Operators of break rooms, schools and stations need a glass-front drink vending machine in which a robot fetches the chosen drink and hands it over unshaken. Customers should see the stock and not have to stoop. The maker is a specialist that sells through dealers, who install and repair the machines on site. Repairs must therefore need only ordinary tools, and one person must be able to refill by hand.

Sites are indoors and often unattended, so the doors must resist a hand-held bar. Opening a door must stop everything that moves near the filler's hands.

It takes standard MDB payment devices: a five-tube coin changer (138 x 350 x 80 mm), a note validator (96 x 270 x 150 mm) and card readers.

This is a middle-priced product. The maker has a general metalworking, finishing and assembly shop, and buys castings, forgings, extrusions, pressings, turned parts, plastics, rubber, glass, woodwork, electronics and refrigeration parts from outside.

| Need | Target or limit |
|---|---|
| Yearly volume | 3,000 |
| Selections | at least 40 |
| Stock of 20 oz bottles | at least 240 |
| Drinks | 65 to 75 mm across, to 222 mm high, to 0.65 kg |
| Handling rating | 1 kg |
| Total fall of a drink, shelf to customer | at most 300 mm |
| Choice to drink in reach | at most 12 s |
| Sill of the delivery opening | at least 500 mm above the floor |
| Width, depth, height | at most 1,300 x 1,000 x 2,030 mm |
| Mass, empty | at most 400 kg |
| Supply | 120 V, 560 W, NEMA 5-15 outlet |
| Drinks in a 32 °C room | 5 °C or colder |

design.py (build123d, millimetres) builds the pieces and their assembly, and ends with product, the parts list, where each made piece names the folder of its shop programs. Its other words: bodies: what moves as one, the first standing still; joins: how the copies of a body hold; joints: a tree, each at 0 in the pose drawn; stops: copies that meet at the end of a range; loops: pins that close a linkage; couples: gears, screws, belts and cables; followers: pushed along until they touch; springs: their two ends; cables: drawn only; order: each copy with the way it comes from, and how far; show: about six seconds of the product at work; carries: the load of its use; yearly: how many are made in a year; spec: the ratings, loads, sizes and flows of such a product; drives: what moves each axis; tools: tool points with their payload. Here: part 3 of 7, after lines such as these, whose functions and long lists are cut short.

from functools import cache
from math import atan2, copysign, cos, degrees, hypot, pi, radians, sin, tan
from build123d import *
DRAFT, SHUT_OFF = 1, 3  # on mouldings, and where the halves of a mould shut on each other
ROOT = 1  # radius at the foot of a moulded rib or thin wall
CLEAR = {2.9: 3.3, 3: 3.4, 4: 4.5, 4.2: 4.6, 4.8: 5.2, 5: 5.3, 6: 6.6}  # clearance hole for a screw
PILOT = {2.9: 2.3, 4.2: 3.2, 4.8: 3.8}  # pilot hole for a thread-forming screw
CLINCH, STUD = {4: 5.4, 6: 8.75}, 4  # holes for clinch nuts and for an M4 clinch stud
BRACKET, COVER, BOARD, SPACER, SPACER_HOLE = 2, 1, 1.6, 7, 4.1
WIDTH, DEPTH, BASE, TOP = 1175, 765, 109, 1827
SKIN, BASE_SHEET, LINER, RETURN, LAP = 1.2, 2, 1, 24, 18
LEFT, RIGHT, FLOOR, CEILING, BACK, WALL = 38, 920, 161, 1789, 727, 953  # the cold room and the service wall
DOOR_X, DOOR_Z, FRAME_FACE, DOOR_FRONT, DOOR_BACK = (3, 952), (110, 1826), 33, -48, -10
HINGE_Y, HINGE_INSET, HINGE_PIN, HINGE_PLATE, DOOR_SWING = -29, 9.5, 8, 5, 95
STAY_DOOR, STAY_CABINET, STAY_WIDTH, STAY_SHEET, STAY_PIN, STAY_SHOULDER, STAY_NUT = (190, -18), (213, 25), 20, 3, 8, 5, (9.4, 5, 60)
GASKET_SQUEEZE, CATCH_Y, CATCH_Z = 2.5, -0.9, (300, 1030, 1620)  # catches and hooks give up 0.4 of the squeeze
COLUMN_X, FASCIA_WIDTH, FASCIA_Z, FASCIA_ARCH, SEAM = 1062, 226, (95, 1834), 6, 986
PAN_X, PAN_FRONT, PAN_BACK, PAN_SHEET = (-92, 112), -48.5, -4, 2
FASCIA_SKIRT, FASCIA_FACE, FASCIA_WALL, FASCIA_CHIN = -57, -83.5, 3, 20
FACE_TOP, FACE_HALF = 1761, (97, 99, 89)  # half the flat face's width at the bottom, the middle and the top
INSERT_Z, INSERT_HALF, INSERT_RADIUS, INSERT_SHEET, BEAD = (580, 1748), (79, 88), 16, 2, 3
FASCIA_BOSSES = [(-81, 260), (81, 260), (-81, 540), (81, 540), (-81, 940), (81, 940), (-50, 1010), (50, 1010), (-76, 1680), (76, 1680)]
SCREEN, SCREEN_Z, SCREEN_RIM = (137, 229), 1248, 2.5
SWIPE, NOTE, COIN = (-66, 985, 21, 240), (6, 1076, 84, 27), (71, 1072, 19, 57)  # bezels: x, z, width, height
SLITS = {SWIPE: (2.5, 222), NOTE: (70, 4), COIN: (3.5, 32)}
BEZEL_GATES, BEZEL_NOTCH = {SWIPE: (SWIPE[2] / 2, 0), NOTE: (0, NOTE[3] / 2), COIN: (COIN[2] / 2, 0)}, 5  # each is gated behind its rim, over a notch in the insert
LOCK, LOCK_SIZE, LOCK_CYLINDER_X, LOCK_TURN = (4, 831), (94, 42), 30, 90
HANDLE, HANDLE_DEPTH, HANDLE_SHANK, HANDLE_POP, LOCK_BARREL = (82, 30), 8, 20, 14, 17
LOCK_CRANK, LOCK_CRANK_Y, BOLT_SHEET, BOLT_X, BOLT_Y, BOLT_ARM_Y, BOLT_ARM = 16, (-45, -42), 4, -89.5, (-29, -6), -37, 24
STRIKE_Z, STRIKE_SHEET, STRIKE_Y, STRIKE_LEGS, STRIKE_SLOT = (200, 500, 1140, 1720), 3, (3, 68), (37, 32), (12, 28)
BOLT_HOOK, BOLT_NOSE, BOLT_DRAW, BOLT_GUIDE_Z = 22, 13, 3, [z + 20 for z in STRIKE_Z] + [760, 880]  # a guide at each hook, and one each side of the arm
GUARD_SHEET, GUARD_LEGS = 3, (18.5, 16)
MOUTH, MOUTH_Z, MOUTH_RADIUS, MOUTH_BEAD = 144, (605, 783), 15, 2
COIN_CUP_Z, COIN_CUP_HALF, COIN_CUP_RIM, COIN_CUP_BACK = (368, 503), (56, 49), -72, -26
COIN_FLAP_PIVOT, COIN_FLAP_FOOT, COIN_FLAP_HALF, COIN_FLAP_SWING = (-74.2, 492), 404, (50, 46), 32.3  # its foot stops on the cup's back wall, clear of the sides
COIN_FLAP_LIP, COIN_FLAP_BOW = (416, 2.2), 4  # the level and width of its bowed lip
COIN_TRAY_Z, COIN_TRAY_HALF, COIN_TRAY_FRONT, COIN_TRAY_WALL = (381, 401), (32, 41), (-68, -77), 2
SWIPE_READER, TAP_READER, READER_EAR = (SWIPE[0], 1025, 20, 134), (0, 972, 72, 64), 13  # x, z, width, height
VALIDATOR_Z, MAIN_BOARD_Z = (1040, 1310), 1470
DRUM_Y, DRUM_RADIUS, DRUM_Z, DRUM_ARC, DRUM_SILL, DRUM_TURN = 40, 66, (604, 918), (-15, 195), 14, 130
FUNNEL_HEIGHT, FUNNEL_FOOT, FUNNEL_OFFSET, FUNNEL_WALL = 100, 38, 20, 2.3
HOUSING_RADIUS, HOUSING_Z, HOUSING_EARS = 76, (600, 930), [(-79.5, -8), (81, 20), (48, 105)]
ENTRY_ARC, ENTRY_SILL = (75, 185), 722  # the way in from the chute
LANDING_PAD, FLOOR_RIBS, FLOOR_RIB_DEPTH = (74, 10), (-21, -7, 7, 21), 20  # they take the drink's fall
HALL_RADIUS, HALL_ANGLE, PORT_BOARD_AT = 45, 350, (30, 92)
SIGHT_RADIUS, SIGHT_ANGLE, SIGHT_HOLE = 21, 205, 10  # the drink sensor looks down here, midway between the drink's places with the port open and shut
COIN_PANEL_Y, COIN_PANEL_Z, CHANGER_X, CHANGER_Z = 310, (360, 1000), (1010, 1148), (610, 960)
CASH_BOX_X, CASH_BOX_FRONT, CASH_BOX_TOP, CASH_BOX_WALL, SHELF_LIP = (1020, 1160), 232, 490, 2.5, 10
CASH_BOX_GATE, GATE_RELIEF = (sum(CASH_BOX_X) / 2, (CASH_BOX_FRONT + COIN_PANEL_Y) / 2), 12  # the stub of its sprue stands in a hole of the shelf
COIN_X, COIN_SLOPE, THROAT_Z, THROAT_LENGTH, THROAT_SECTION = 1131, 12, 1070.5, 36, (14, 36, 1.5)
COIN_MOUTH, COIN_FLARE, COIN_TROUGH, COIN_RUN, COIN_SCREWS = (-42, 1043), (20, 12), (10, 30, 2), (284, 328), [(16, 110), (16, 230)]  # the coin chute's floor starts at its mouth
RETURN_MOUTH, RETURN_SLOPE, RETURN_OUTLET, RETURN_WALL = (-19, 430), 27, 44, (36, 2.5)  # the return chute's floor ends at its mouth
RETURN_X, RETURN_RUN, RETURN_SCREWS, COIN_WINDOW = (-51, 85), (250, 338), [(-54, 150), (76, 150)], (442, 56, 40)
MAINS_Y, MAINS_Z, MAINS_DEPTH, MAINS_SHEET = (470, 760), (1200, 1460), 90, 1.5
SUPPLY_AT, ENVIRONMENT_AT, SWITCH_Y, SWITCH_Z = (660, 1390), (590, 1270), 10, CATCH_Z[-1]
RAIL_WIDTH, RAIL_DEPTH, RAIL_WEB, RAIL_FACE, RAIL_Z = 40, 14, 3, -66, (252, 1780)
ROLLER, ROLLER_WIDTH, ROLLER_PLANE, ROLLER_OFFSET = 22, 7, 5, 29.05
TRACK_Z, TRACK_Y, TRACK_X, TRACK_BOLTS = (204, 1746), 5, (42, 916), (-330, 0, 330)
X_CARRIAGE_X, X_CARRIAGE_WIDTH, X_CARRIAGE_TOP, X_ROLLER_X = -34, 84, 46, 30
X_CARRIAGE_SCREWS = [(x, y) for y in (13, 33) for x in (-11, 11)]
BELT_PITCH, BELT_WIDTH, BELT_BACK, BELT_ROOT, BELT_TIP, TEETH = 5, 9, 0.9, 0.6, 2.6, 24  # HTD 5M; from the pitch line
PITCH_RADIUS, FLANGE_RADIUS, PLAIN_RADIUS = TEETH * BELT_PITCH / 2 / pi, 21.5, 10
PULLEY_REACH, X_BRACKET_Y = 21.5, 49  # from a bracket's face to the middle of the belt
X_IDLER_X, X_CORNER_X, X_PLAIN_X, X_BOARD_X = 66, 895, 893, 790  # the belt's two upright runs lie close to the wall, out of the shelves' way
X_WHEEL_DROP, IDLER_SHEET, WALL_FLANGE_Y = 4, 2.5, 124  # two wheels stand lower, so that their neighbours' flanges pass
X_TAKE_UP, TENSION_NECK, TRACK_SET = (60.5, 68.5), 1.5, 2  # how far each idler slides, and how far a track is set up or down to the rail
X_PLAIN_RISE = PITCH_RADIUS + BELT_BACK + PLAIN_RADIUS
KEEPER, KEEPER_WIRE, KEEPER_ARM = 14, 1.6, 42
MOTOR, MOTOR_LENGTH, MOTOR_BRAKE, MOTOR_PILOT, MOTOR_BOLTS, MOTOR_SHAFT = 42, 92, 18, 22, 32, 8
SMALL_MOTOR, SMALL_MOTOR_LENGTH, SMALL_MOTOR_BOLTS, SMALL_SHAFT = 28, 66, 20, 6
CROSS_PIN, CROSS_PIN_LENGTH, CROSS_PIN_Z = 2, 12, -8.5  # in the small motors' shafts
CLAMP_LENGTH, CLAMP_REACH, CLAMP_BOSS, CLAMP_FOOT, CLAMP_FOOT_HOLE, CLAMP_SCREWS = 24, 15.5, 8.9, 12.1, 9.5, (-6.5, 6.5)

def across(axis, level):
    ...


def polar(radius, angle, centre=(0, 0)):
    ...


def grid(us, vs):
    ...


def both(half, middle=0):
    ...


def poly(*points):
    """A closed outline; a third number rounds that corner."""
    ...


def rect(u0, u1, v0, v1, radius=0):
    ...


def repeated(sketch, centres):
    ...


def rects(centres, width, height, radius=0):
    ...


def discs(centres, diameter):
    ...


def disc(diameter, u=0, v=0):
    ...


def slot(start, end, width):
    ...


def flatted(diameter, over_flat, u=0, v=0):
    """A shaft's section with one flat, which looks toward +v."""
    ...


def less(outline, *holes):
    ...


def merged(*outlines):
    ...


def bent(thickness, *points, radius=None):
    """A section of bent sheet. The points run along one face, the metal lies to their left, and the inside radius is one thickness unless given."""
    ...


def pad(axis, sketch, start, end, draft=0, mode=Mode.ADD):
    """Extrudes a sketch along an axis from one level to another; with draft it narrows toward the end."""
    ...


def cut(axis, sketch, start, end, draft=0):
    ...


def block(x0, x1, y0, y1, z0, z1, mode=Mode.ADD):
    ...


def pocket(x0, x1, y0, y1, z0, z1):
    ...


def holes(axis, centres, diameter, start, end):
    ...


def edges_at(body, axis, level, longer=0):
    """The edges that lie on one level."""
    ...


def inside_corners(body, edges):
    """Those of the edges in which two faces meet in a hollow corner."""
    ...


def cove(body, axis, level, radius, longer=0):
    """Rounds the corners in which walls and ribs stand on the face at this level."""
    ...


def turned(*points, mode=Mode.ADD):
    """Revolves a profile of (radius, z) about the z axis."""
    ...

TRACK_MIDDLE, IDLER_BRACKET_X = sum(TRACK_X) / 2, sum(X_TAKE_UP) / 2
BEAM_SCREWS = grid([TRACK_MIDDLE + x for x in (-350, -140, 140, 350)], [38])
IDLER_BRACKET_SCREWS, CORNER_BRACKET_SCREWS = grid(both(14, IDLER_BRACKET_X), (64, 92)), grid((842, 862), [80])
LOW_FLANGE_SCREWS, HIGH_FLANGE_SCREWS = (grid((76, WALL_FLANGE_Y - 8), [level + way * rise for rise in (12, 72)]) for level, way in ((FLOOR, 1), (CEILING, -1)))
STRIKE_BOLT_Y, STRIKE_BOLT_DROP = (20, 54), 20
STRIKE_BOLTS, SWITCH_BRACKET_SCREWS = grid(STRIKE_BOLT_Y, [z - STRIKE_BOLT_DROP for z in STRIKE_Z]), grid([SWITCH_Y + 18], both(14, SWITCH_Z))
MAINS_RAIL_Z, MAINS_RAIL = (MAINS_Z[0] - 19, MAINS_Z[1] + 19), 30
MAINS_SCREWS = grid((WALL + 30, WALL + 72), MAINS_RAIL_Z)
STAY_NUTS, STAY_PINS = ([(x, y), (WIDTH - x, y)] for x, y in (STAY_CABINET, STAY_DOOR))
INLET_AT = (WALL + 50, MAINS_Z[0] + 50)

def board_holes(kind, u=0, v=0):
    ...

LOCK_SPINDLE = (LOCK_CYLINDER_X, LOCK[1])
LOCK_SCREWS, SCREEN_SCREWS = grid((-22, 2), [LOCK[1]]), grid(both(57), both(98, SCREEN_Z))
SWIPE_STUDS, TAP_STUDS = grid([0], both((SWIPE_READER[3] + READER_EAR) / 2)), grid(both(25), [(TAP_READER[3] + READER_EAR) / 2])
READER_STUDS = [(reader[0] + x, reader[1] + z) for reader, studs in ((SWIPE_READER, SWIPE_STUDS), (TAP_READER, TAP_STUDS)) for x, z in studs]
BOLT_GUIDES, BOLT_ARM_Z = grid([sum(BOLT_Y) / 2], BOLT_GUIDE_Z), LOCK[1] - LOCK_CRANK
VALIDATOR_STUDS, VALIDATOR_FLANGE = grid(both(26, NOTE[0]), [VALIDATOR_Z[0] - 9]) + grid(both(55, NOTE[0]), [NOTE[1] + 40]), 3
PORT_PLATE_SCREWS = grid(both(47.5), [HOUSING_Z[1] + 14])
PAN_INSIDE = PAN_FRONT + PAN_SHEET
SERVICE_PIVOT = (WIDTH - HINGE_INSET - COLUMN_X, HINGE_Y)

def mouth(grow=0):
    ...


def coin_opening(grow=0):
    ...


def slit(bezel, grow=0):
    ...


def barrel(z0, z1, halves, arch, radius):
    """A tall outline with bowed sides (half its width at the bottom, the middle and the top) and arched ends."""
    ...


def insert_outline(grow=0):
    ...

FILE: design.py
def make_service_pan():
    t, (x0, x1), (z0, z1) = PAN_SHEET, PAN_X, DOOR_Z
    with BuildPart() as pan:
        pad("z", bent(t, (x0, PAN_BACK), (x0, PAN_FRONT), (x1, PAN_FRONT), (x1, PAN_BACK)), z0 + 5, z1 - 5)
        pad("x", bent(t, (PAN_BACK, z1), (PAN_FRONT, z1), (PAN_FRONT, z0), (PAN_BACK, z0)), x0 + 5, x1 - 5)
        for z in (z0, z1 - t):
            block(x1 - 10, x1, PAN_FRONT + 6, PAN_BACK, z, z + t)
        block(x1 - t, x1, PAN_FRONT + 6, PAN_BACK, z0 + t + 0.2, z1 - t - 0.2)  # the side flange stands on the hinge's lug
        holes("x", BOLT_GUIDES, CLINCH[6], x0, x0 + t)
        openings = [mouth(-2), coin_opening(5), rects([NOTE[:2]], 86, 30), rects([(COIN_X - COLUMN_X, THROAT_Z - 8)], THROAT_SECTION[0] + 1, THROAT_SECTION[1] + 9),
                    disc(14, *LOCK_SPINDLE), disc(12, 0, SCREEN_Z + 85), *(rects([(x, z)], width + 1, height + 1, 2) for x, z, width, height in (SWIPE_READER, TAP_READER))]
        for opening in openings:
            cut("y", opening, PAN_FRONT, PAN_INSIDE)
        holes("y", FASCIA_BOSSES, CLEAR[4.2], PAN_FRONT, PAN_INSIDE)
        holes("y", LOCK_SCREWS + SCREEN_SCREWS, CLEAR[4], PAN_FRONT, PAN_INSIDE)
        holes("y", VALIDATOR_STUDS + READER_STUDS, STUD, PAN_FRONT, PAN_INSIDE)
        holes("y", PORT_PLATE_SCREWS, PILOT[4.2], PAN_FRONT, PAN_INSIDE)
        holes("y", board_holes("main", 0, MAIN_BOARD_Z), SPACER_HOLE, PAN_FRONT, PAN_INSIDE)
        holes("z", [SERVICE_PIVOT], HINGE_PIN + 0.3, z0, z1)
        holes("z", [(STAY_PINS[1][0] - COLUMN_X, STAY_PINS[1][1])], CLINCH[6], z0, z0 + t)
    return pan.part


def make_door_guard():
    """It is welded along the pan's free edge and covers the gap to the glass door, so that no bar gets behind catches or hooks."""
    x, (reach, depth) = PAN_X[0], GUARD_LEGS
    with BuildPart() as guard:
        pad("z", bent(GUARD_SHEET, (x - reach, PAN_FRONT), (x, PAN_FRONT), (x, PAN_FRONT + depth)), DOOR_Z[0] + 5, DOOR_Z[1] - 5)
    return guard.part


@cache
def fascia_body(wall):
    """The fascia's outer form, or with a wall the room inside it: a skirt, bevels, a flat face and a chin that curves back."""
    (z0, z1), half = FASCIA_Z, FASCIA_WIDTH / 2 - wall
    rim = barrel(z0 + wall, z1 - wall, (half - 0.5, half, half - 0.5), FASCIA_ARCH, 9 - wall)
    skirt = barrel(z0 + wall + 0.3, z1 - wall - 0.3, (half - 0.8, half - 0.3, half - 0.8), FASCIA_ARCH, 8.7 - wall)
    face = barrel(z0 + wall + 5, FACE_TOP - wall, [h - wall * 0.6 for h in FACE_HALF], 4, 20 - wall)
    front, start, drop = FASCIA_FACE + wall, INSERT_Z[0] - 20, INSERT_Z[0] - 20 - z0
    with BuildSketch() as chin:
        with BuildLine():
            Bezier((front, start), (front, (start + z0 - 10) / 2), (front + FASCIA_CHIN * (1 + 10 / drop) ** 2, z0 - 10))
            Polyline((front + FASCIA_CHIN * (1 + 10 / drop) ** 2, z0 - 10), (front - 10, z0 - 10), (front - 10, start), (front, start))
        make_face()
    with BuildPart() as body:
        loft([across("y", PAN_FRONT) * rim, across("y", FASCIA_SKIRT + wall * 0.5) * skirt, across("y", front) * face], ruled=True)
        cut("x", chin.sketch, -FASCIA_WIDTH, FASCIA_WIDTH)
    return body.part


def beyond_seam(way):
    return poly((PAN_FRONT + 1, SEAM), (FASCIA_FACE - 5, SEAM + way * 0.45), (FASCIA_FACE - 5, SEAM - way * TOP), (PAN_FRONT + 1, SEAM - way * TOP))


def fascia_room():
    """The room inside the fascia, rounded where its bevels meet the face, the chin and the skirt."""
    room = fascia_body(FASCIA_WALL)
    face, chin = (set(front.edges()) for front in room.faces() if front.normal_at().Y < -0.99)
    room = room.fillet(FASCIA_WALL / 2, [edge for edge in room.edges() if (edge in face) != (edge in chin)])
    return room.fillet(ROOT, edges_at(room, "y", FASCIA_SKIRT + FASCIA_WALL / 2))


def fascia_half(way):
    """What lies above the seam (way 1) or below it (way -1), with its screw bosses and the bead round the insert."""
    add(fascia_body(0))
    add(fascia_room(), mode=Mode.SUBTRACT)
    pad("y", less(insert_outline(BEAD + 0.3), insert_outline(0.3)), FASCIA_FACE, FASCIA_FACE - 2.5)
    with BuildPart() as bosses:
        for x, z in FASCIA_BOSSES:
            pad("y", disc(8.6, x, z), FASCIA_FACE, PAN_FRONT, 0.6)
        add(fascia_body(1.5), mode=Mode.INTERSECT)
    add(bosses.part)
    for x, z in FASCIA_BOSSES:
        cut("y", disc(PILOT[4.2] + 0.15, x, z), PAN_FRONT, FASCIA_FACE + FASCIA_WALL + (9 if z < 300 else 0), 0.6)
    cut("x", beyond_seam(way), -FASCIA_WIDTH, FASCIA_WIDTH)
    cut("y", slit(SWIPE, 8), FASCIA_FACE - 1, FASCIA_FACE + FASCIA_WALL + 1)


def make_upper_fascia():
    with BuildPart() as fascia:
        fascia_half(1)
        for opening in (rects([(0, SCREEN_Z)], SCREEN[0] - 9, SCREEN[1] - 13), slit(NOTE, 2), slit(COIN, 2)):
            cut("y", opening, FASCIA_FACE - 1, FASCIA_FACE + FASCIA_WALL + 1)
    return fascia.part


def make_lower_fascia():
    with BuildPart() as fascia:
        fascia_half(-1)
        pad("y", mouth(3), FASCIA_FACE + 1, PAN_FRONT, DRAFT)
        fillet(fascia.edges(Select.NEW), FASCIA_WALL / 2)
        cut("y", mouth(), FASCIA_FACE, PAN_FRONT, DRAFT)
        pad("y", less(mouth(MOUTH_BEAD), mouth()), FASCIA_FACE, FASCIA_FACE - 2.5)
        (y, z), (z0, z1), (low, high) = COIN_FLAP_PIVOT, COIN_CUP_Z, COIN_FLAP_HALF
        cut("y", coin_opening(1.5), FASCIA_FACE - 1, COIN_CUP_RIM)
        with BuildPart() as collar:
            pad("y", coin_opening(3), FASCIA_FACE, COIN_CUP_RIM, DRAFT)
            cut("y", poly((-low, z0 + 5, 4), (low, z0 + 5, 4), (high + 0.6, z1 - 3, 6), (-high - 0.6, z1 - 3, 6)), FASCIA_FACE, COIN_CUP_RIM + 1, DRAFT)
            cut("y", coin_opening(-1.3), FASCIA_FACE, y - 3.9, DRAFT)
            cut("y", coin_opening(), COIN_CUP_RIM + 1, y - 1.4, DRAFT)  # leaves a lip that the flap's foot shuts on
            add(fascia_body(0), mode=Mode.INTERSECT)
        add(collar.part)
        round_collar = fascia.edges().filter_by_position(Axis.Z, z0 - 5, z1 + 5).filter_by_position(Axis.X, *both(COIN_CUP_HALF[0] + 5))
        fillet(inside_corners(fascia, round_collar.filter_by(GeomType.BSPLINE)), FASCIA_WALL / 2)
        for way in (-1, 1):
            cut("y", rects([(way * (COIN_CUP_HALF[1] - 1.6), z)], 8, 4.6), COIN_CUP_RIM, y - 2.2, DRAFT)  # for the flap's pins
        cut("y", rects([LOCK], LOCK_SIZE[0] - 14, LOCK_SIZE[1] - 14), FASCIA_FACE - 1, FASCIA_FACE + FASCIA_WALL + 1)
    return fascia.part


def bezel_opening(bezel):
    """The slit, and a notch for the gate's stub, which the bezel's rim hides."""
    (x, z), reach = bezel[:2], Vector(BEZEL_GATES[bezel]).length - 0.1
    notch = rect(x, x + reach, *both(BEZEL_NOTCH / 2, z)) if BEZEL_GATES[bezel][0] else rect(*both(BEZEL_NOTCH / 2, x), z, z + reach)
    return merged(slit(bezel, 1), notch)


def make_fascia_insert():
    openings = [mouth(MOUTH_BEAD + 0.3), rects([(0, SCREEN_Z)], SCREEN[0] + 0.6, SCREEN[1] + 0.6), rects([LOCK], LOCK_SIZE[0] - 14, LOCK_SIZE[1] - 14), *map(bezel_opening, SLITS)]
    with BuildPart() as insert:
        pad("y", less(insert_outline(), *openings), FASCIA_FACE - INSERT_SHEET, FASCIA_FACE)
    return insert.part


def bezel(sizes):
    """A lit surround with a slit, its back at y = 0."""
    width, height = sizes[2:]
    pad("y", rects([(0, 0)], width, height, min(width, height) / 2 - 0.5), 0, -6, 12)
    cut("y", rects([(0, 0)], width - 4.4, height - 4.4, min(width, height) / 2 - 2.7), 0, -3.8, 12)
    cut("y", rects([(0, 0)], *SLITS[sizes]), -7, 0)


def make_swipe_bezel():
    with BuildPart() as part:
        bezel(SWIPE)
    return part.part


def make_note_bezel():
    with BuildPart() as part:
        bezel(NOTE)
    return part.part


def make_coin_bezel():
    with BuildPart() as part:
        bezel(COIN)
    return part.part


def make_coin_cup():
    with BuildPart() as cup:
        pad("y", coin_opening(6), COIN_CUP_RIM, COIN_CUP_RIM + 2.5)
        pad("y", coin_opening(2.3), COIN_CUP_RIM + 2.5, COIN_CUP_BACK + 2.5, 2)
        cut("y", coin_opening(-0.2), COIN_CUP_RIM, COIN_CUP_BACK, 2)
        for level in (COIN_CUP_RIM + 2.5, COIN_CUP_BACK):
            cove(cup, "y", level, 1.2)
        fillet(edges_at(cup, "y", COIN_CUP_BACK + 2.5), 3.5)
        cut("y", rects([(0, COIN_WINDOW[0])], *COIN_WINDOW[1:], 3), COIN_CUP_BACK, COIN_CUP_BACK + 3)
    return cup.part


def coin_tray_body(wall):
    (z0, z1), draft = COIN_TRAY_Z, tan(radians(0.55))
    levels = zip((z0 + wall, z1), COIN_TRAY_HALF, COIN_TRAY_FRONT)
    with BuildPart(mode=Mode.PRIVATE) as body:
        loft([across("z", z) * rect(*both(half - wall), front + wall, COIN_CUP_BACK - wall - (z1 - z) * draft, 5 - wall) for z, half, front in levels], ruled=True)
    return body.part


def make_coin_tray():
    """A dish that keeps the change. Its front rim lies under the flap, ahead of the coins that slide down it."""
    with BuildPart() as tray:
        add(coin_tray_body(0))
        add(coin_tray_body(COIN_TRAY_WALL), mode=Mode.SUBTRACT)
        cove(tray, "z", COIN_TRAY_Z[0] + COIN_TRAY_WALL, ROOT)
    return tray.part


def make_coin_flap():
    """Its origin lies on its hinge."""
    z, (low, high) = COIN_FLAP_PIVOT[1], COIN_FLAP_HALF
    foot, top, lip = COIN_FLAP_FOOT - z, COIN_CUP_Z[1] - z - 4, COIN_FLAP_LIP[0] - z
    with BuildSketch() as bow:
        with BuildLine() as crest:
            ThreePointArc((-high - 1, lip), (0, lip + COIN_FLAP_BOW), (high + 1, lip))
        trace(crest.line, line_width=COIN_FLAP_LIP[1])
    with BuildPart() as flap:
        pad("y", poly((-low, foot, 3), (low, foot, 3), (high, top, 8), (-high, top, 8)), -1.3, 1.3)
        pad("x", disc(4), *both(COIN_CUP_HALF[1] + 2.1))
        pad("y", bow.sketch, -1.3, -4.2)
    return flap.part


def make_touchscreen():
    with BuildPart() as screen:
        pad("y", rects([(0, 0)], *SCREEN, 3), FASCIA_FACE - 2.5, FASCIA_FACE)
        cut("y", rects([(0, 0)], *(size - 2 * SCREEN_RIM for size in SCREEN)), FASCIA_FACE - 2.5, FASCIA_FACE - 1.7)
        pad("y", rects([(0, 0)], SCREEN[0] - 10, SCREEN[1] - 14), FASCIA_FACE, PAN_FRONT)
        holes("y", [(x, z - SCREEN_Z) for x, z in SCREEN_SCREWS], 4, PAN_FRONT, PAN_FRONT - 10)
    return screen.part


def reader_body(sizes, studs):
    """A reader reaches through its window in the pan, hangs on two studs, and comes off from inside the door."""
    back = PAN_INSIDE + VALIDATOR_FLANGE
    pad("y", rects([(0, 0)], *sizes[2:], 2), FASCIA_FACE + FASCIA_WALL + 0.5, back)
    pad("y", rects(studs, 16, READER_EAR), PAN_INSIDE, back)
    holes("y", studs, CLEAR[4], PAN_INSIDE, back)


def make_card_reader():
    with BuildPart() as reader:
        reader_body(SWIPE_READER, SWIPE_STUDS)
        pocket(-1.5, 1.5, FASCIA_FACE, FASCIA_FACE + 20, *both(SWIPE_READER[3] / 2))
    return reader.part


def make_tap_reader():
    with BuildPart() as reader:
        reader_body(TAP_READER, TAP_STUDS)
    return reader.part


def make_note_validator():
    """It hangs on four studs, and comes off from inside the door."""
    x, z = NOTE[:2]
    with BuildPart() as validator:
        block(x - 48, x + 48, PAN_INSIDE, 10, VALIDATOR_Z[0], z + 50)
        block(x - 44, x + 44, PAN_INSIDE + 14, 70, z + 30, VALIDATOR_Z[1])  # the stacker
        pad("y", rects([(x, z)], 84, 28), PAN_INSIDE, FASCIA_FACE + FASCIA_WALL + 0.5)
        cut("y", slit(NOTE), FASCIA_FACE, 0)
        pad("y", rects(VALIDATOR_STUDS, 16, 20, 3), PAN_INSIDE, PAN_INSIDE + VALIDATOR_FLANGE)
        holes("y", VALIDATOR_STUDS, CLEAR[4], PAN_INSIDE, PAN_INSIDE + VALIDATOR_FLANGE)
    return validator.part


LOCK_FACE = FASCIA_FACE - INSERT_SHEET


def handle_outlines(room):
    """The handle's face."""
    length, height = (size + 2 * room for size in HANDLE)
    return rects([LOCK], length, height, 6 + room), rects([LOCK], length - 9, height - 9, 10 + room)


def make_lock_body():
    plate, grip = handle_outlines(0.5)
    with BuildPart() as lock:
        pad("y", rects([LOCK], *LOCK_SIZE, 11), LOCK_FACE, LOCK_FACE - 4, 15)
        pad("y", rects([LOCK], LOCK_SIZE[0] - 15, LOCK_SIZE[1] - 15), LOCK_FACE, PAN_FRONT)
        cut("y", plate, LOCK_FACE - 4, LOCK_FACE - 1.8)
        cut("y", grip, LOCK_FACE - 4, LOCK_FACE + HANDLE_DEPTH + 0.2)
        holes("y", [LOCK_SPINDLE], HANDLE_SHANK + 0.2, LOCK_FACE, LOCK_FACE + 31)
        holes("y", [LOCK_SPINDLE], 12.1, LOCK_FACE, PAN_FRONT)
        holes("y", LOCK_SCREWS, 4, PAN_FRONT, PAN_FRONT - 10)
    return lock.part


def make_lock_handle():
    """It lies sunk in the body until the key lets it pop out; then it turns the spindle."""
    plate, grip = handle_outlines(0)
    with BuildPart() as handle:
        pad("y", plate, LOCK_FACE - 2, LOCK_FACE - 4.5)
        pad("y", grip, LOCK_FACE - 2, LOCK_FACE + HANDLE_DEPTH)
        pad("y", disc(HANDLE_SHANK, *LOCK_SPINDLE), LOCK_FACE, LOCK_FACE + 30)
        holes("y", [LOCK_SPINDLE], LOCK_BARREL, LOCK_FACE - 5, LOCK_FACE + 2)
        cut("y", rects([LOCK_SPINDLE], 8.2, 8.2), LOCK_FACE + 3, LOCK_FACE + 30)
    return handle.part


def make_lock_cylinder():
    with BuildPart() as cylinder:
        pad("y", disc(LOCK_BARREL), LOCK_FACE - 4.5, LOCK_FACE + 2)
        pad("y", disc(20), LOCK_FACE - 4.5, LOCK_FACE - 5.5)
        cut("y", less(disc(12), disc(8)), LOCK_FACE - 5.5, LOCK_FACE - 1)
    return cylinder.part


def make_lock_spindle():
    with BuildPart() as spindle:
        pad("y", rects([(0, 0)], 8, 8), LOCK_FACE + 4, LOCK_FACE + 30)
        pad("y", disc(HANDLE_SHANK), LOCK_FACE + 30, LOCK_FACE + 30.9)
        pad("y", disc(12), LOCK_FACE + 30, LOCK_CRANK_Y[0])
        pad("y", rects([(0, 0)], 7, 7), LOCK_CRANK_Y[0], LOCK_CRANK_Y[1] - 0.2)
        holes("y", [(0, 0)], 4, LOCK_CRANK_Y[1], LOCK_CRANK_Y[1] - 11)
    return spindle.part


def make_lock_crank():
    """Locked, its pin lies at dead centre, so that the bolt can't be lifted."""
    with BuildPart() as crank:
        pad("y", less(slot((0, 0), (0, 2 - LOCK_CRANK), 17), rects([(0, 0)], 7.2, 7.2), disc(4, 0, -LOCK_CRANK)), *LOCK_CRANK_Y)
    return crank.part


def make_lock_bolt():
    """A bar up the door's free edge. Its four hooks drop into the strikes and are loaded edgeways; their ramps draw both doors onto the gasket."""
    (front, rear), (y0, y1), x = BOLT_Y, STRIKE_SLOT, LOCK_CYLINDER_X
    hook = poly((rear, 1), (y0, 1), (y0, -STRIKE_SHEET - 1), (y0 + BOLT_DRAW, -BOLT_NOSE, 1), (y1 - 2, -BOLT_NOSE, 3), (y1 - 2, 1 + BOLT_HOOK, 8), (rear, 1 + BOLT_HOOK))
    with BuildPart() as bolt:
        pad("x", merged(rect(front, rear, STRIKE_Z[0] - 12, STRIKE_Z[-1] + 34), repeated(hook, grid([0], STRIKE_Z))), BOLT_X, BOLT_X + BOLT_SHEET)
        pad("z", bent(BOLT_SHEET, (BOLT_X, rear), (BOLT_X, BOLT_ARM_Y), (x + 10, BOLT_ARM_Y)), *both(BOLT_ARM / 2, BOLT_ARM_Z))
        cut("x", repeated(slot((0, 0.5), (0, -LOCK_CRANK - 0.5), STAY_PIN + 0.4), BOLT_GUIDES), BOLT_X, BOLT_X + BOLT_SHEET)
        cut("y", slot((x + 0.5, BOLT_ARM_Z), (x - LOCK_CRANK - 0.5, BOLT_ARM_Z), 4.4), BOLT_ARM_Y, BOLT_ARM_Y + BOLT_SHEET)
    return bolt.part


def make_lock_strike():
    """Its top is z = 0. The hook pulls in the plane of its slotted leg."""
    t, (reach, drop), middle = STRIKE_SHEET, STRIKE_LEGS, COLUMN_X + BOLT_X + BOLT_SHEET / 2
    with BuildPart() as strike:
        pad("y", bent(t, (WALL + reach, 0), (WALL, 0), (WALL, -drop)), *STRIKE_Y)
        cut("z", rect(*both(BOLT_SHEET / 2 + 2, middle), *STRIKE_SLOT, 1), -t, 0)
        holes("x", grid(STRIKE_BOLT_Y, [-STRIKE_BOLT_DROP]), CLEAR[6], WALL, WALL + t)
    return strike.part


# ---------------------------------------------------------------- Delivery port
HALL_SENSORS = [polar(HALL_RADIUS, HALL_ANGLE - turn, (0, DRUM_Y)) for turn in (0, DRUM_TURN)]
PORT_SENSOR = polar(SIGHT_RADIUS, SIGHT_ANGLE, (0, DRUM_Y))


def port_outline(radius, front):
    return merged(disc(2 * radius, 0, DRUM_Y), rect(-radius, radius, front, DRUM_Y))


def housing_bore(mode=Mode.ADD):
    pad("z", port_outline(HOUSING_RADIUS - 3, PAN_INSIDE - 10), HOUSING_Z[1], HOUSING_Z[0] + 3, 0.55, mode)


def housing_entry():
    centre = (0, DRUM_Y)
    first, last = (polar(110, angle, centre) for angle in ENTRY_ARC)
    pad("z", poly(centre, first, (first[0], 200), (last[0], 200), last), HOUSING_Z[1], ENTRY_SILL, 0.55)


def housing_notch():
    """Room for the bolt's arm."""
    pad("z", rect(-100, 100, PAN_FRONT - 9, BOLT_ARM_Y + 11), HOUSING_Z[1], BOLT_ARM_Z - BOLT_ARM / 2 - 6, 0.55)


def housing_room():
    with BuildPart(mode=Mode.PRIVATE) as room:
        housing_bore()
        housing_entry()
        housing_notch()
    return room.part


def make_port_housing():
    (z0, z1), radius, centre = HOUSING_Z, HOUSING_RADIUS, (0, DRUM_Y)
    with BuildPart() as housing:
        pad("z", port_outline(radius, PAN_INSIDE + 0.2), z1, z0, 0.55)
        for x, y in HOUSING_EARS:
            pad("z", disc(11, x, y), z1, z1 - 3)
            pad("z", slot((x, y), (x * 0.92, DRUM_Y + (y - DRUM_Y) * (0.92 if y > DRUM_Y else 1)), 9), z1, z1 - 3)
            pad("z", disc(7.6, x, y), z1 - 3, z1 - 12, DRAFT)
        ribs = [rects([(0, DRUM_Y + y)], 2 * round(((radius - 4.5) ** 2 - y ** 2) ** 0.5), 2.4) for y in FLOOR_RIBS]
        pad("z", merged(*ribs, rects(grid(FLOOR_RIBS[1:3], [DRUM_Y]), 2.4, 2 * FLOOR_RIBS[-1])), z0, z0 - FLOOR_RIB_DEPTH, 0.55)
        pad("z", disc(5.6, FLOOR_RIBS[2], DRUM_Y + FLOOR_RIBS[0]), z0, z0 - FLOOR_RIB_DEPTH, 0.55)  # the mould is gated here
        add(housing_room(), mode=Mode.SUBTRACT)
        cove(housing, "z", z0, ROOT)
        cove(housing, "z", z0 + 3, 1.5)
        holes("z", HOUSING_EARS, PILOT[4.2], z1, z1 - 12)
        holes("z", [centre], 8.3, z0, z0 + 3)
    return housing.part


def drum_opening():
    return poly((0, 4), polar(75, DRUM_ARC[0]), (75, -75), (-75, -75), polar(75, DRUM_ARC[1]))


def drum_room():
    z0, z1 = DRUM_Z
    with BuildPart(mode=Mode.PRIVATE) as room:
        pad("z", disc(2 * DRUM_RADIUS - 6), z1, z0 + 3, 0.55)
        pad("z", drum_opening(), z1, z0 + DRUM_SILL, 0.55)
    return room.part


def make_port_drum():
    (z0, z1), radius = DRUM_Z, DRUM_RADIUS
    with BuildPart() as drum:
        pad("z", disc(2 * radius), z1, z0, 0.55)
        add(drum_room(), mode=Mode.SUBTRACT)
        cove(drum, "z", z0 + 3, 1.5)
        pad("z", disc(14), z0, z0 - 0.8)
        pad("z", disc(8), z0 - 0.8, z0 - 3.8)
        holes("z", [(0, 0)], 4, z0 - 3.8, z0 - 0.8)
    return drum.part


FUNNEL_Z = (DRUM_Z[0] + 3, DRUM_Z[0] + 3 + FUNNEL_HEIGHT)
FUNNEL_RIM = DRUM_RADIUS - 3.1 - (DRUM_Z[1] - FUNNEL_Z[1]) * tan(radians(0.55))


def funnel_body(wall):
    with BuildPart(mode=Mode.PRIVATE) as body:
        loft([across("z", FUNNEL_Z[0]) * disc(2 * (FUNNEL_FOOT + FUNNEL_WALL - wall), 0, -FUNNEL_OFFSET), across("z", FUNNEL_Z[1]) * disc(2 * (FUNNEL_RIM - wall))])
    return body.part


def make_port_funnel():
    """It steers the drink's foot to the drum's open side, so that the drink stands up and doesn't lean out."""
    with BuildPart() as funnel:
        add(funnel_body(0))
        add(funnel_body(FUNNEL_WALL), mode=Mode.SUBTRACT)
        cut("z", drum_opening(), FUNNEL_Z[1], FUNNEL_Z[0], 0.55)
    return funnel.part


def make_landing_pad():
    diameter, thickness = LANDING_PAD
    with BuildPart() as cushion:
        pad("z", disc(diameter, 0, -FUNNEL_OFFSET), FUNNEL_Z[0], FUNNEL_Z[0] + thickness)
    return cushion.part


def cross_pin_seat(mouth, motor):
    """The slot in a hub that takes the cross pin of a motor whose flange lies at that level."""
    cut("z", rects([(0, 0)], CROSS_PIN + 0.2, CROSS_PIN_LENGTH + 0.6), mouth, motor + CROSS_PIN_Z - CROSS_PIN / 2 - 0.2, 0.55)


def make_drum_cap():
    z, magnet = DRUM_Z[1], polar(HALL_RADIUS, HALL_ANGLE)
    with BuildPart() as cap:
        pad("z", disc(2 * DRUM_RADIUS), z, z + 3)
        pad("z", less(disc(2 * DRUM_RADIUS - 6.4), disc(2 * DRUM_RADIUS - 10.4)), z, z - 2.5)
        pad("z", disc(11.5), z + 3, z + 10, DRAFT)
        pad("z", disc(10, *magnet), z + 3, z + 5.5)
        cut("z", flatted(SMALL_SHAFT - 0.04, SMALL_SHAFT - 0.54), z, z + 10)
        cross_pin_seat(z + 10, HOUSING_Z[1] + BRACKET)
        holes("z", [magnet], 6.05, z + 2.5, z + 5.5)
        for turn in (0, DRUM_TURN):
            cut("z", disc(SIGHT_HOLE, *polar(SIGHT_RADIUS, SIGHT_ANGLE + turn)), z + 3, z, DRAFT)
    return cap.part


def make_port_plate():
    t, z = BRACKET, HOUSING_Z[1]
    with BuildPart() as plate:
        for x, _ in PORT_PLATE_SCREWS:  # the tap reader comes out between these
            pad("x", bent(t, (PAN_INSIDE, z + 24), (PAN_INSIDE, z), (0, z)), *both(7, x))
        block(*both(PORT_PLATE_SCREWS[1][0] + 7), PAN_INSIDE + 2 * t, 0, z, z + t)
        pad("z", poly((-84.5, -24, 3), (87, -24, 3), (87, 128, 20), (-20, 128, 10), (-84.5, 40, 10)), z, z + t)
        holes("y", PORT_PLATE_SCREWS, CLEAR[4.2], PAN_INSIDE, PAN_INSIDE + t)
        holes("z", HOUSING_EARS, CLEAR[4.2], z, z + t)
        holes("z", [(0, DRUM_Y)], 12.3, z, z + t)
        holes("z", grid([0], both(SMALL_MOTOR_BOLTS / 2, DRUM_Y)), CLEAR[3], z, z + t)
        holes("z", HALL_SENSORS + [PORT_SENSOR], 6.5, z, z + t)
        holes("z", board_holes("port", *PORT_BOARD_AT), SPACER_HOLE, z, z + t)
    return plate.part


def make_barrel_sensor():
    """A potted sensor that is glued into a hole; its collar stands on z = 0."""
    with BuildPart() as sensor:
        turned((0, -2.4), (2.9, -2.4), (3.2, -2), (3.2, 0), (5, 0), (5, 2), (3.5, 2), (3.5, 9), (0, 9))
    return sensor.part


def make_snap_sensor():
    """It snaps into a plate; its collar stands on z = 0."""
    catch = -BRACKET - 0.1
    with BuildPart() as sensor:
        turned((0, catch - 2), (2.7, catch - 2), (3.65, catch), (3.15, catch), (3.15, 0), (5, 0), (5, 2), (3.5, 2), (3.5, 9), (0, 9))
    return sensor.part


def make_flat_sensor():
    with BuildPart() as sensor:
        pad("z", rect(-14, 14, -5, 5, 1.5), 0, 6)
    return sensor.part


# ---------------------------------------------------------------- Service compartment
CHANGER_SCREWS = grid((CHANGER_X[0] + 20, CHANGER_X[0] + 80), [CHANGER_Z[1] + 16]) + [(CHANGER_X[0] - 9, CHANGER_Z[0] + 30)]
MAINS_COVER_SCREWS = grid((MAINS_Y[0] + 11, MAINS_Y[1] - 11), [sum(MAINS_Z) / 2])
SUPPLY_SCREWS, EARTH_STUD = grid(both(72, SUPPLY_AT[0]), [SUPPLY_AT[1]]), (705, 1315)
MAINS_FRONT = {"switch": (WALL + 50, 1420), "cabinet breaker": (WALL + 50, 1370), "door breaker": (WALL + 50, 1335), "gland": (WALL + 50, 1260)}
DOOR_SWITCHES = grid((WALL + 20, WALL + 52), [SWITCH_Z])  # the glass door's, the service door's
MAINS_FACE = WALL + 14  # the box stands off the wall, so that what is fixed through it has room


def make_coin_panel():
    """Its foot is bent forward, as a shelf for the cash box."""
    (foot, top), right, lip = COIN_PANEL_Z, WIDTH - SKIN, CASH_BOX_FRONT - 2 - SKIN
    with BuildPart() as panel:
        pad("z", bent(SKIN, (WALL, COIN_PANEL_Y + 24), (WALL, COIN_PANEL_Y), (right, COIN_PANEL_Y), (right, COIN_PANEL_Y + 24)), foot + 4, top)
        pad("x", bent(SKIN, (lip, foot + SHELF_LIP), (lip, foot - SKIN), (COIN_PANEL_Y + SKIN, foot - SKIN), (COIN_PANEL_Y + SKIN, foot + 20)), CASH_BOX_X[0] - 10, right - 4)
        block(right - 5, right, lip + 6, COIN_PANEL_Y - 6, foot - SKIN, foot)  # welded to the side panel
        holes("y", CHANGER_SCREWS, PILOT[4.2], COIN_PANEL_Y, COIN_PANEL_Y + SKIN)
        holes("z", [CASH_BOX_GATE], GATE_RELIEF, foot - SKIN, foot)
    return panel.part


def make_coin_throat():
    """It takes the coin from the slit in the fascia through the door to the chute; both ends are bevelled to stand upright."""
    (width, height, wall), bevel = THROAT_SECTION, tan(radians(COIN_SLOPE))
    with BuildPart() as tube:
        pad("x", poly(*((y, y * bevel + along) for y in both(height / 2) for along in (0, THROAT_LENGTH)[::-1 if y < 0 else 1])), *both(width / 2))
        cut("z", rects([(0, 0)], width - 2 * wall, height - 2 * wall), -height, THROAT_LENGTH + height)
    return tube.part


def coin_trough(grow, start):
    (mouth_width, flare), half, end = COIN_FLARE, COIN_TROUGH[0] / 2, COIN_RUN[1]
    side = [(mouth_width / 2 + grow, start), (half + grow, flare), (half + grow, end + grow)]
    return poly(*side, *[(-x, y) for x, y in side[::-1]])


def make_coin_chute():
    """An open trough, its floor on z = 0. The coin rolls in at the flared mouth, a step below the throat, and drops through the far end into the changer's funnel."""
    width, height, wall = COIN_TROUGH
    with BuildPart() as chute:
        pad("z", merged(coin_trough(wall, 0), *(rect(0, x + 8, *both(9, y), 3) for x, y in COIN_SCREWS)), 0, -wall, DRAFT)
        pad("z", coin_trough(wall, 0), 0, height, 0.55)
        with BuildPart(mode=Mode.SUBTRACT) as room:
            pad("z", merged(coin_trough(0, 0), rect(*both(COIN_FLARE[0] / 2), -5, 0)), 0, height, -0.55)
            fillet(edges_at(room, "z", 0), ROOT)
        cut("z", rect(*both(width / 2), *COIN_RUN), ROOT, -wall)
        holes("z", COIN_SCREWS, CLEAR[4.2], -wall, 0)
    return chute.part


def make_chute_bracket():
    """It is welded to the side panel at the coin chute's slope."""
    top, side = -COIN_TROUGH[2], WIDTH - SKIN - COIN_X
    with BuildPart() as bracket:
        pad("y", bent(BRACKET, (side, top - 20), (side, top), (-7, top)), COIN_SCREWS[0][1] - 12, COIN_SCREWS[1][1] + 12)
        holes("z", COIN_SCREWS, PILOT[4.2], top - BRACKET, top)
    return bracket.part


def return_trough(grow):
    (left, right), (knee, end), half = RETURN_X, RETURN_RUN, RETURN_OUTLET / 2
    return poly((half + grow, 0), (right + grow, knee, 30 + grow), (right + grow, end + grow, 3 + grow), (left - grow, end + grow, 3 + grow), (left - grow, knee, 30 + grow), (-half - grow, 0))

def make_return_chute():
    """An open hopper under all five tubes, its floor on z = 0. It narrows toward the window in the coin cup."""
    (height, wall), end, lean = RETURN_WALL, RETURN_RUN[1], tan(radians(RETURN_SLOPE))
    rim = (CHANGER_Z[0] - 4 - RETURN_MOUTH[1]) / cos(radians(RETURN_SLOPE))
    with BuildPart() as chute:
        pad("z", merged(return_trough(wall), rect(RETURN_SCREWS[0][0] - 8, RETURN_SCREWS[1][0] + 8, *both(13, RETURN_SCREWS[0][1]), 4)), 0, -wall, DRAFT)
        pad("z", less(return_trough(wall), return_trough(0)), 0, height, 0.55)
        fillet(inside_corners(chute, chute.faces().filter_by(Plane.XY).group_by(Axis.Z)[1].sort_by(SortBy.AREA)[-1].edges()), wall / 2)
        cut("x", poly((0, 0), (height * lean, height), (0, height)), -FASCIA_WIDTH, FASCIA_WIDTH)  # upright behind the coin cup
        cut("x", poly(((rim - height) / lean, height), (end + 9, rim - (end + 9) * lean), (end + 9, height)), -FASCIA_WIDTH, FASCIA_WIDTH)  # level under the changer
        holes("z", RETURN_SCREWS, CLEAR[4.2], -wall, 0)
    return chute.part


def make_chute_rail():
    """It is welded across the service compartment at the return chute's slope."""
    t, top, left, right, (front, rear) = BRACKET, -RETURN_WALL[1], WALL - COLUMN_X, WIDTH - SKIN - COLUMN_X, both(15, RETURN_SCREWS[0][1])
    with BuildPart() as rail:
        pad("y", bent(t, (right, top - 20), (right, top), (left, top), (left, top - 20)), front, rear)
        pad("x", bent(t, (rear, top), (front - 2 * t, top), (front - 2 * t, top - 14)), left + 3 * t, right - 3 * t)
        holes("z", RETURN_SCREWS, PILOT[4.2], top - t, top)
    return rail.part


def make_coin_changer():
    """It hangs on three screws, and touches neither chute."""
    (x0, x1), (z0, z1), front = CHANGER_X, CHANGER_Z, COIN_PANEL_Y - 80
    tubes, funnel = grid([x0 + 15 + 27 * k for k in range(5)], [front + 16]), (COIN_X, front + 31)
    with BuildPart() as changer:
        block(x0, x1, front + 20, COIN_PANEL_Y, z0, z1)
        block(x0, x1, front, COIN_PANEL_Y, z0 + 210, z1)
        block(x0, x1, front, COIN_PANEL_Y, z0, z0 + 25)
        pad("z", discs(tubes, 25), z0 + 25, z0 + 210)
        pad("y", rects(CHANGER_SCREWS[:2], 20, 52, 3), COIN_PANEL_Y - 2, COIN_PANEL_Y)
        pad("y", rects(CHANGER_SCREWS[2:], 22, 20, 3), COIN_PANEL_Y - 2, COIN_PANEL_Y)
        block(x0 + 34, x0 + 66, front + 4, front + 44, z1, z1 + 34)  # the motor that opens the acceptor, to return a coin that sticks
        pad("z", rects([funnel], 30, 60, 3), z1, z1 + 10)
        cut("z", rects([funnel], 26, 56), z1 + 10, z1 - 15, 22)
        cut("z", discs(tubes, 25), z0, z0 + 15)  # change drops out under each tube,
        pocket(x0 + 40, x0 + 80, COIN_PANEL_Y - 20, COIN_PANEL_Y - 8, z0, z0 + 15)  # and what the tubes don't take falls into the cash box
        holes("y", CHANGER_SCREWS, CLEAR[4.2], COIN_PANEL_Y - 2, COIN_PANEL_Y)
    return changer.part


def cash_box_outline(wall):
    return rect(CASH_BOX_X[0] + wall, CASH_BOX_X[1] - wall, CASH_BOX_FRONT + wall, COIN_PANEL_Y - 2 - wall, 8 - wall)


def make_cash_box():
    """It stands under the changer, lifts off its shelf by the rim without a tool, and comes out under the return chute."""
    floor, top, wall = COIN_PANEL_Z[0], CASH_BOX_TOP, CASH_BOX_WALL
    with BuildPart() as box:
        pad("z", cash_box_outline(0), top, floor, DRAFT)
        pad("z", rect(CASH_BOX_X[0] + 8, CASH_BOX_X[1] - 8, CASH_BOX_FRONT - 8, CASH_BOX_FRONT + 5, 4), top, top - wall)
        cut("z", cash_box_outline(wall), top, floor + wall, DRAFT)
        cove(box, "z", floor + wall, wall / 2)
        cove(box, "z", top - wall, wall / 2)
        fillet(edges_at(box, "z", floor), 1.5 * wall)
    return box.part


def make_mains_rail():
    """Two of them cross the service compartment, and the mains box slides in between them."""
    y, right = MAINS_Y[0] + MAINS_SHEET, WIDTH - SKIN
    with BuildPart() as rail:
        pad("z", bent(BRACKET, (WALL, y + 24), (WALL, y), (right, y), (right, y + 24)), *both(MAINS_RAIL / 2))
        holes("y", [(x, 0) for x, z in MAINS_SCREWS if z == MAINS_RAIL_Z[0]], PILOT[4.2], y, y + BRACKET)
    return rail.part


def make_mains_box():
    """Its four screws face the door; without them it draws out on its leads, and the cover comes off."""
    t, (y0, y1), (z0, z1), lid = MAINS_SHEET, MAINS_Y, MAINS_Z, WALL + MAINS_DEPTH
    with BuildPart() as box:
        pad("z", bent(t, (lid, y1 - 20), (lid, y1), (MAINS_FACE - t, y1), (MAINS_FACE - t, y0), (lid, y0), (lid, y0 + 20)), z0, z1)
        pad("y", rect(MAINS_FACE + 5, lid - 7, MAINS_RAIL_Z[0] - 10, MAINS_RAIL_Z[1] + 10, 3), y0, y0 + t)
        holes("y", MAINS_SCREWS, CLEAR[4.2], y0, y0 + t)
        holes("x", MAINS_COVER_SCREWS, PILOT[4.2], lid - t, lid)
        holes("x", SUPPLY_SCREWS, PILOT[2.9], MAINS_FACE - t, MAINS_FACE)
        holes("x", board_holes("environment", *ENVIRONMENT_AT), SPACER_HOLE, MAINS_FACE - t, MAINS_FACE)
        holes("x", [EARTH_STUD], STUD, MAINS_FACE - t, MAINS_FACE)
        cut("y", rects([MAINS_FRONT["switch"]], 19, 12.7), y0, y0 + t)
        holes("y", [MAINS_FRONT["cabinet breaker"], MAINS_FRONT["door breaker"]], 12, y0, y0 + t)
        holes("y", [MAINS_FRONT["gland"]], 40, y0, y0 + t)
        cut("y", rects([INLET_AT], 27.5, 31), y1 - t, y1)
    return box.part


def make_mains_cover():
    t, (y0, y1), (z0, z1), lid = COVER, MAINS_Y, MAINS_Z, WALL + MAINS_DEPTH
    with BuildPart() as cover:
        pad("y", bent(t, (MAINS_FACE + 1, z0 - 1.5), (lid + t, z0 - 1.5), (lid + t, z1 + 1.5), (MAINS_FACE + 1, z1 + 1.5)), y0 + 2, y1)
        cut("x", rects(grid([y0 + 110 + 12 * k for k in range(13)], (z1 - 45, z1 - 95)), 4, 40), lid, lid + t)
        holes("x", MAINS_COVER_SCREWS, CLEAR[4.2], lid, lid + t)
    return cover.part


def make_power_supply():
    with BuildPart() as supply:
        block(0, 30, -64, 64, -48, 48)
        block(0, 2, -80, 80, -12, 12)
        block(0, 14, -76, -64, 16, 46)  # the terminals
        holes("x", grid(both(72), [0]), CLEAR[3], 0, 2)
    return supply.part


def panel_part(face, body, proud, depth):
    """Something that snaps into a panel from +z: a rim in front, a body behind, and two barbs."""
    pad("z", face, 0, proud)
    pad("z", body, 0, -depth)
    half = body.bounding_box().max.X
    for way in (-1, 1):
        pad("y", poly((way * (half - 1), -1.6), (way * (half + 0.6), -1.6), (way * (half - 0.1), -7), (way * (half - 1), -7)), -3, 3)


def make_main_switch():
    with BuildPart() as switch:
        panel_part(rects([(0, 0)], 21, 15), rects([(0, 0)], 18.9, 12.6), 2, 16)
        pad("y", poly((-8, 2), (8, 2), (8, 5), (0, 3)), -5, 5)
    return switch.part


def make_breaker():
    with BuildPart() as breaker:
        panel_part(disc(16), disc(11.9), 3, 34)
        pad("z", disc(8), 3, 9)
    return breaker.part


INLET_MOUTH, INLET_PINS = [(-12.2, -3), (12.2, -3), (12.2, 8.6), (7.5, 13.2), (-7.5, 13.2), (-12.2, 8.6)], [(-7, 3), (7, 3), (0, 7)]  # IEC 60320 C14


def make_mains_inlet():
    with BuildPart() as inlet:
        panel_part(rects([(0, 0)], 31, 35, 2), rects([(0, 0)], 27.3, 30.8), 3, 22)
        cut("z", poly(*INLET_MOUTH), 3, -14)
        pad("z", rects(INLET_PINS, 2, 4), -14, -2)
        cut("z", less(rect(-12, 12, -14, -5), rect(-11.5, 11.5, -13.5, -5.5)), 3, 1)  # the fuse's drawer
    return inlet.part


def make_cord_socket():
    with BuildPart() as socket:
        pad("z", less(poly(*INLET_MOUTH), rects(INLET_PINS, 2, 4)), -13.5, 3)
        pad("z", rect(-13, 13, -4, 16, 3), 3, 22)
        pad("y", disc(13, 0, 14.5), 12, 45)
    return socket.part


def make_cord_plug():
    with BuildPart() as plug:
        pad("z", rect(-22, 22, -45, 45, 8), 0, 32)
        pad("z", merged(rects(grid(both(6.35), [-28]), 1.5, 6.4), disc(4.8, 0, -16)), 32, 49)
        pad("z", rects(grid(both(9), [18]), 12, 9, 2), 32, 33.5)  # test and reset
    return plug.part


def make_harness_bush():
    with BuildPart() as bush:
        turned((16, -4), (22, -4), (22, -1.5), (20, -1.5), (20, 0), (23, 0), (23, 2), (16, 2))
    return bush.part


def door_switch(door):
    panel_part(rects([(0, 0)], 22, 16), rects([(0, 0)], 18.9, 12.6), 2, 30)
    pad("z", disc(7), 2, SWITCH_Y - door)


def make_door_switch():
    with BuildPart() as switch:
        door_switch(PAN_INSIDE)
    return switch.part


def make_glass_door_switch():
    with BuildPart() as switch:
        door_switch(CATCH_Y)
    return switch.part


def make_switch_bracket():
    t = MAINS_SHEET
    with BuildPart() as bracket:
        pad("z", bent(t, (WALL, SWITCH_Y + 30), (WALL, SWITCH_Y), (WALL + 70, SWITCH_Y)), *both(24, SWITCH_Z))
        holes("x", SWITCH_BRACKET_SCREWS, CLEAR[4.2], WALL, WALL + t)
        cut("y", rects(DOOR_SWITCHES, 19, 12.7), SWITCH_Y, SWITCH_Y + t)
    return bracket.part


# ---------------------------------------------------------------- Picker: X axis
MOTOR_SCREWS = [polar(MOTOR_BOLTS / 2, 45 + 90 * k) for k in range(4)]
TRACK_RISE = TRACK_Z[0] - FLOOR
X_BELT_Y = X_BRACKET_Y - PULLEY_REACH
X_WHEELS = [((X_IDLER_X, TRACK_Z[0]), PITCH_RADIUS), ((X_CORNER_X, TRACK_Z[0] - X_WHEEL_DROP), PITCH_RADIUS), ((X_CORNER_X, TRACK_Z[1]), PITCH_RADIUS), ((X_IDLER_X, TRACK_Z[1]), PITCH_RADIUS),
            ((X_PLAIN_X, TRACK_Z[1] - X_PLAIN_RISE - X_WHEEL_DROP), -PLAIN_RADIUS - BELT_BACK), ((X_PLAIN_X, TRACK_Z[0] + X_PLAIN_RISE), -PLAIN_RADIUS - BELT_BACK)]
X_BOARD_AT = (X_BOARD_X, FLOOR + 29)
KEEPER_AT = (X_CORNER_X, TRACK_Z[0] - X_WHEEL_DROP - PITCH_RADIUS - BELT_BACK - KEEPER / 2)
KEEPER_SCREW = (X_CORNER_X - KEEPER_ARM, KEEPER_AT[1] + 3)


def rail_section():
    """The extrusion of the tracks and the rail: a web, two boxes, and a groove for the tyres in each edge. Its face is x = 0."""
    half, groove = RAIL_WIDTH / 2, ROLLER_WIDTH / 2 + 0.2
    return less(rect(-RAIL_DEPTH, 0, -half, half, 0.6), rect(-RAIL_DEPTH - 2, -RAIL_WEB, -7.5, 7.5, 1),
                discs(grid([-ROLLER_PLANE], both(ROLLER_OFFSET - 0.05 - ROLLER / 2 + groove)), 2 * groove),
                rects(grid([-RAIL_DEPTH / 2], both(12.6)), 8, 5, 1), rects(grid([-RAIL_DEPTH], both(17.2)), 2, 1.6))


def make_x_track():
    with BuildPart() as track:
        pad("z", rail_section(), *both((TRACK_X[1] - TRACK_X[0]) / 2))
        with Locations(*[Plane.YZ * Pos(0, z) for z in TRACK_BOLTS]):
            CounterSinkHole(CLEAR[4] / 2, 4.55, RAIL_WEB, 90)
    return track.part


def make_x_beam():
    web = TRACK_Y + RAIL_DEPTH
    with BuildPart() as beam:
        pad("x", bent(BRACKET, (web, TRACK_RISE + 22), (web, 0), (X_BRACKET_Y - 3, 0)), *both((TRACK_X[1] - TRACK_X[0]) / 2))
        cut("y", repeated(slot((0, -TRACK_SET), (0, TRACK_SET), CLEAR[4]), grid(TRACK_BOLTS, [TRACK_RISE])), web, web + BRACKET)
        holes("z", [(x - TRACK_MIDDLE, y) for x, y in BEAM_SCREWS], CLEAR[4.2], 0, BRACKET)
    return beam.part


def make_x_carriage():
    """Its origin lies at the height of the track's middle. The same piece runs above, turned over."""
    t, top, front = BRACKET, X_CARRIAGE_TOP, TRACK_Y - 1 - BRACKET
    with BuildPart() as carriage:
        pad("x", bent(t, (X_BELT_Y + CLAMP_REACH, top), (front, top), (front, -38)), *both(X_CARRIAGE_WIDTH / 2))
        holes("y", grid(both(X_ROLLER_X), both(ROLLER_OFFSET)), CLEAR[5], front, front + t)
        holes("z", X_CARRIAGE_SCREWS[:2], CLINCH[4], top - t, top)
        holes("z", X_CARRIAGE_SCREWS[2:], CLEAR[4], top - t, top)
    return carriage.part


def make_belt_bracket():
    """With its clamp on, it is pushed onto the belt from behind; the rail's two rear screws hold it under the carriage's top."""
    t, top, rear = BRACKET, X_CARRIAGE_TOP - BRACKET, X_BELT_Y + CLAMP_REACH + BRACKET
    with BuildPart() as bracket:
        pad("x", bent(t, (rear, -18), (rear, top), (X_BELT_Y - 2, top)), -18, 18)
        holes("y", grid(CLAMP_SCREWS, both(PITCH_RADIUS - CLAMP_BOSS)), CLEAR[2.9], rear - t, rear)
        holes("z", X_CARRIAGE_SCREWS[2:], CLINCH[4], top - t, top)
    return bracket.part


def make_idler_bracket():
    with BuildPart() as bracket:
        pad("x", bent(IDLER_SHEET, (X_BRACKET_Y, TRACK_RISE + 14), (X_BRACKET_Y, 0), (102, 0)), -22, 22)
        cut("y", slot(*grid(both(IDLER_BRACKET_X - X_TAKE_UP[0] + TENSION_NECK), [TRACK_RISE]), CLEAR[5]), X_BRACKET_Y, X_BRACKET_Y + IDLER_SHEET)
        holes("z", [(x - IDLER_BRACKET_X, y) for x, y in IDLER_BRACKET_SCREWS], CLEAR[4.2], 0, IDLER_SHEET)
    return bracket.part


def wall_flange(z0, z1, screws):
    """It makes a box corner of a bracket, and hands the belt's pull to the side wall in shear."""
    pad("z", bent(BRACKET, (X_CORNER_X, X_BRACKET_Y), (RIGHT, X_BRACKET_Y), (RIGHT, WALL_FLANGE_Y)), z0, z1)
    holes("x", screws, CLEAR[4.2], RIGHT - BRACKET, RIGHT)


def make_motor_bracket():
    y0, y1, (x, z) = X_BRACKET_Y, X_BRACKET_Y + BRACKET, X_WHEELS[1][0]
    top = X_WHEELS[5][0][1] + 9
    with BuildPart() as bracket:
        pad("x", bent(BRACKET, (y0, top), (y0, FLOOR), (92, FLOOR)), X_BOARD_X - 52, RIGHT - 3 * BRACKET)
        wall_flange(FLOOR + 3 * BRACKET, top, LOW_FLANGE_SCREWS)
        holes("y", [(x, z)], MOTOR_PILOT + 0.2, y0, y1)
        holes("y", [(x + u, z + v) for u, v in MOTOR_SCREWS], CLEAR[4], y0, y1)
        holes("y", [X_WHEELS[5][0]], STUD, y0, y1)
        holes("y", [KEEPER_SCREW], CLINCH[4], y0, y1)
        holes("y", board_holes("axis", *X_BOARD_AT), SPACER_HOLE, y0, y1)
        holes("z", CORNER_BRACKET_SCREWS, CLEAR[4.2], FLOOR, FLOOR + BRACKET)
    return bracket.part


def make_corner_bracket():
    foot = X_WHEELS[4][0][1] - 8
    with BuildPart() as bracket:
        pad("x", bent(BRACKET, (92, CEILING), (X_BRACKET_Y, CEILING), (X_BRACKET_Y, foot)), 832, RIGHT - 3 * BRACKET)
        wall_flange(foot, CEILING - 3 * BRACKET, HIGH_FLANGE_SCREWS)
        holes("y", [X_WHEELS[2][0], X_WHEELS[4][0]], STUD, X_BRACKET_Y, X_BRACKET_Y + BRACKET)
        holes("z", CORNER_BRACKET_SCREWS, CLEAR[4.2], CEILING - BRACKET, CEILING)
    return bracket.part


KEEPER_BEND, KEEPER_TAIL, KEEPER_AXLE = 3, 6, X_BRACKET_Y - KEEPER_WIRE / 2 - (X_BELT_Y - 5.5)


def make_keeper_spring():
    """A wire: the keeper wheel's axle along y, an arm, and an eye for the screw."""
    radius, arm = KEEPER_BEND, -KEEPER_ARM
    with BuildPart() as spring:
        with BuildLine() as path:
            FilletPolyline((0, -KEEPER_AXLE, 0), (0, 0, 0), (arm, 0, 0), radius=radius)
            ThreePointArc((arm, 0, 0), (arm - radius, 0, radius), (arm, 0, 2 * radius))
            Line((arm, 0, 2 * radius), (arm + KEEPER_TAIL, 0, 2 * radius))
        sweep(Plane.XZ.offset(KEEPER_AXLE) * disc(KEEPER_WIRE), path.line)
    return spring.part


KEEPER_HALF = [(0.9, 4.5), (2.5, 4.5), (2.6, 1), (5.1, 1), (5.2, 4.5), (KEEPER / 2 - 0.5, 4.5), (KEEPER / 2, 4)]  # hub, web and rim


def make_keeper_wheel():
    with BuildPart() as wheel:
        turned(*KEEPER_HALF, *[(r, -z) for r, z in KEEPER_HALF[::-1]])
    return wheel.part
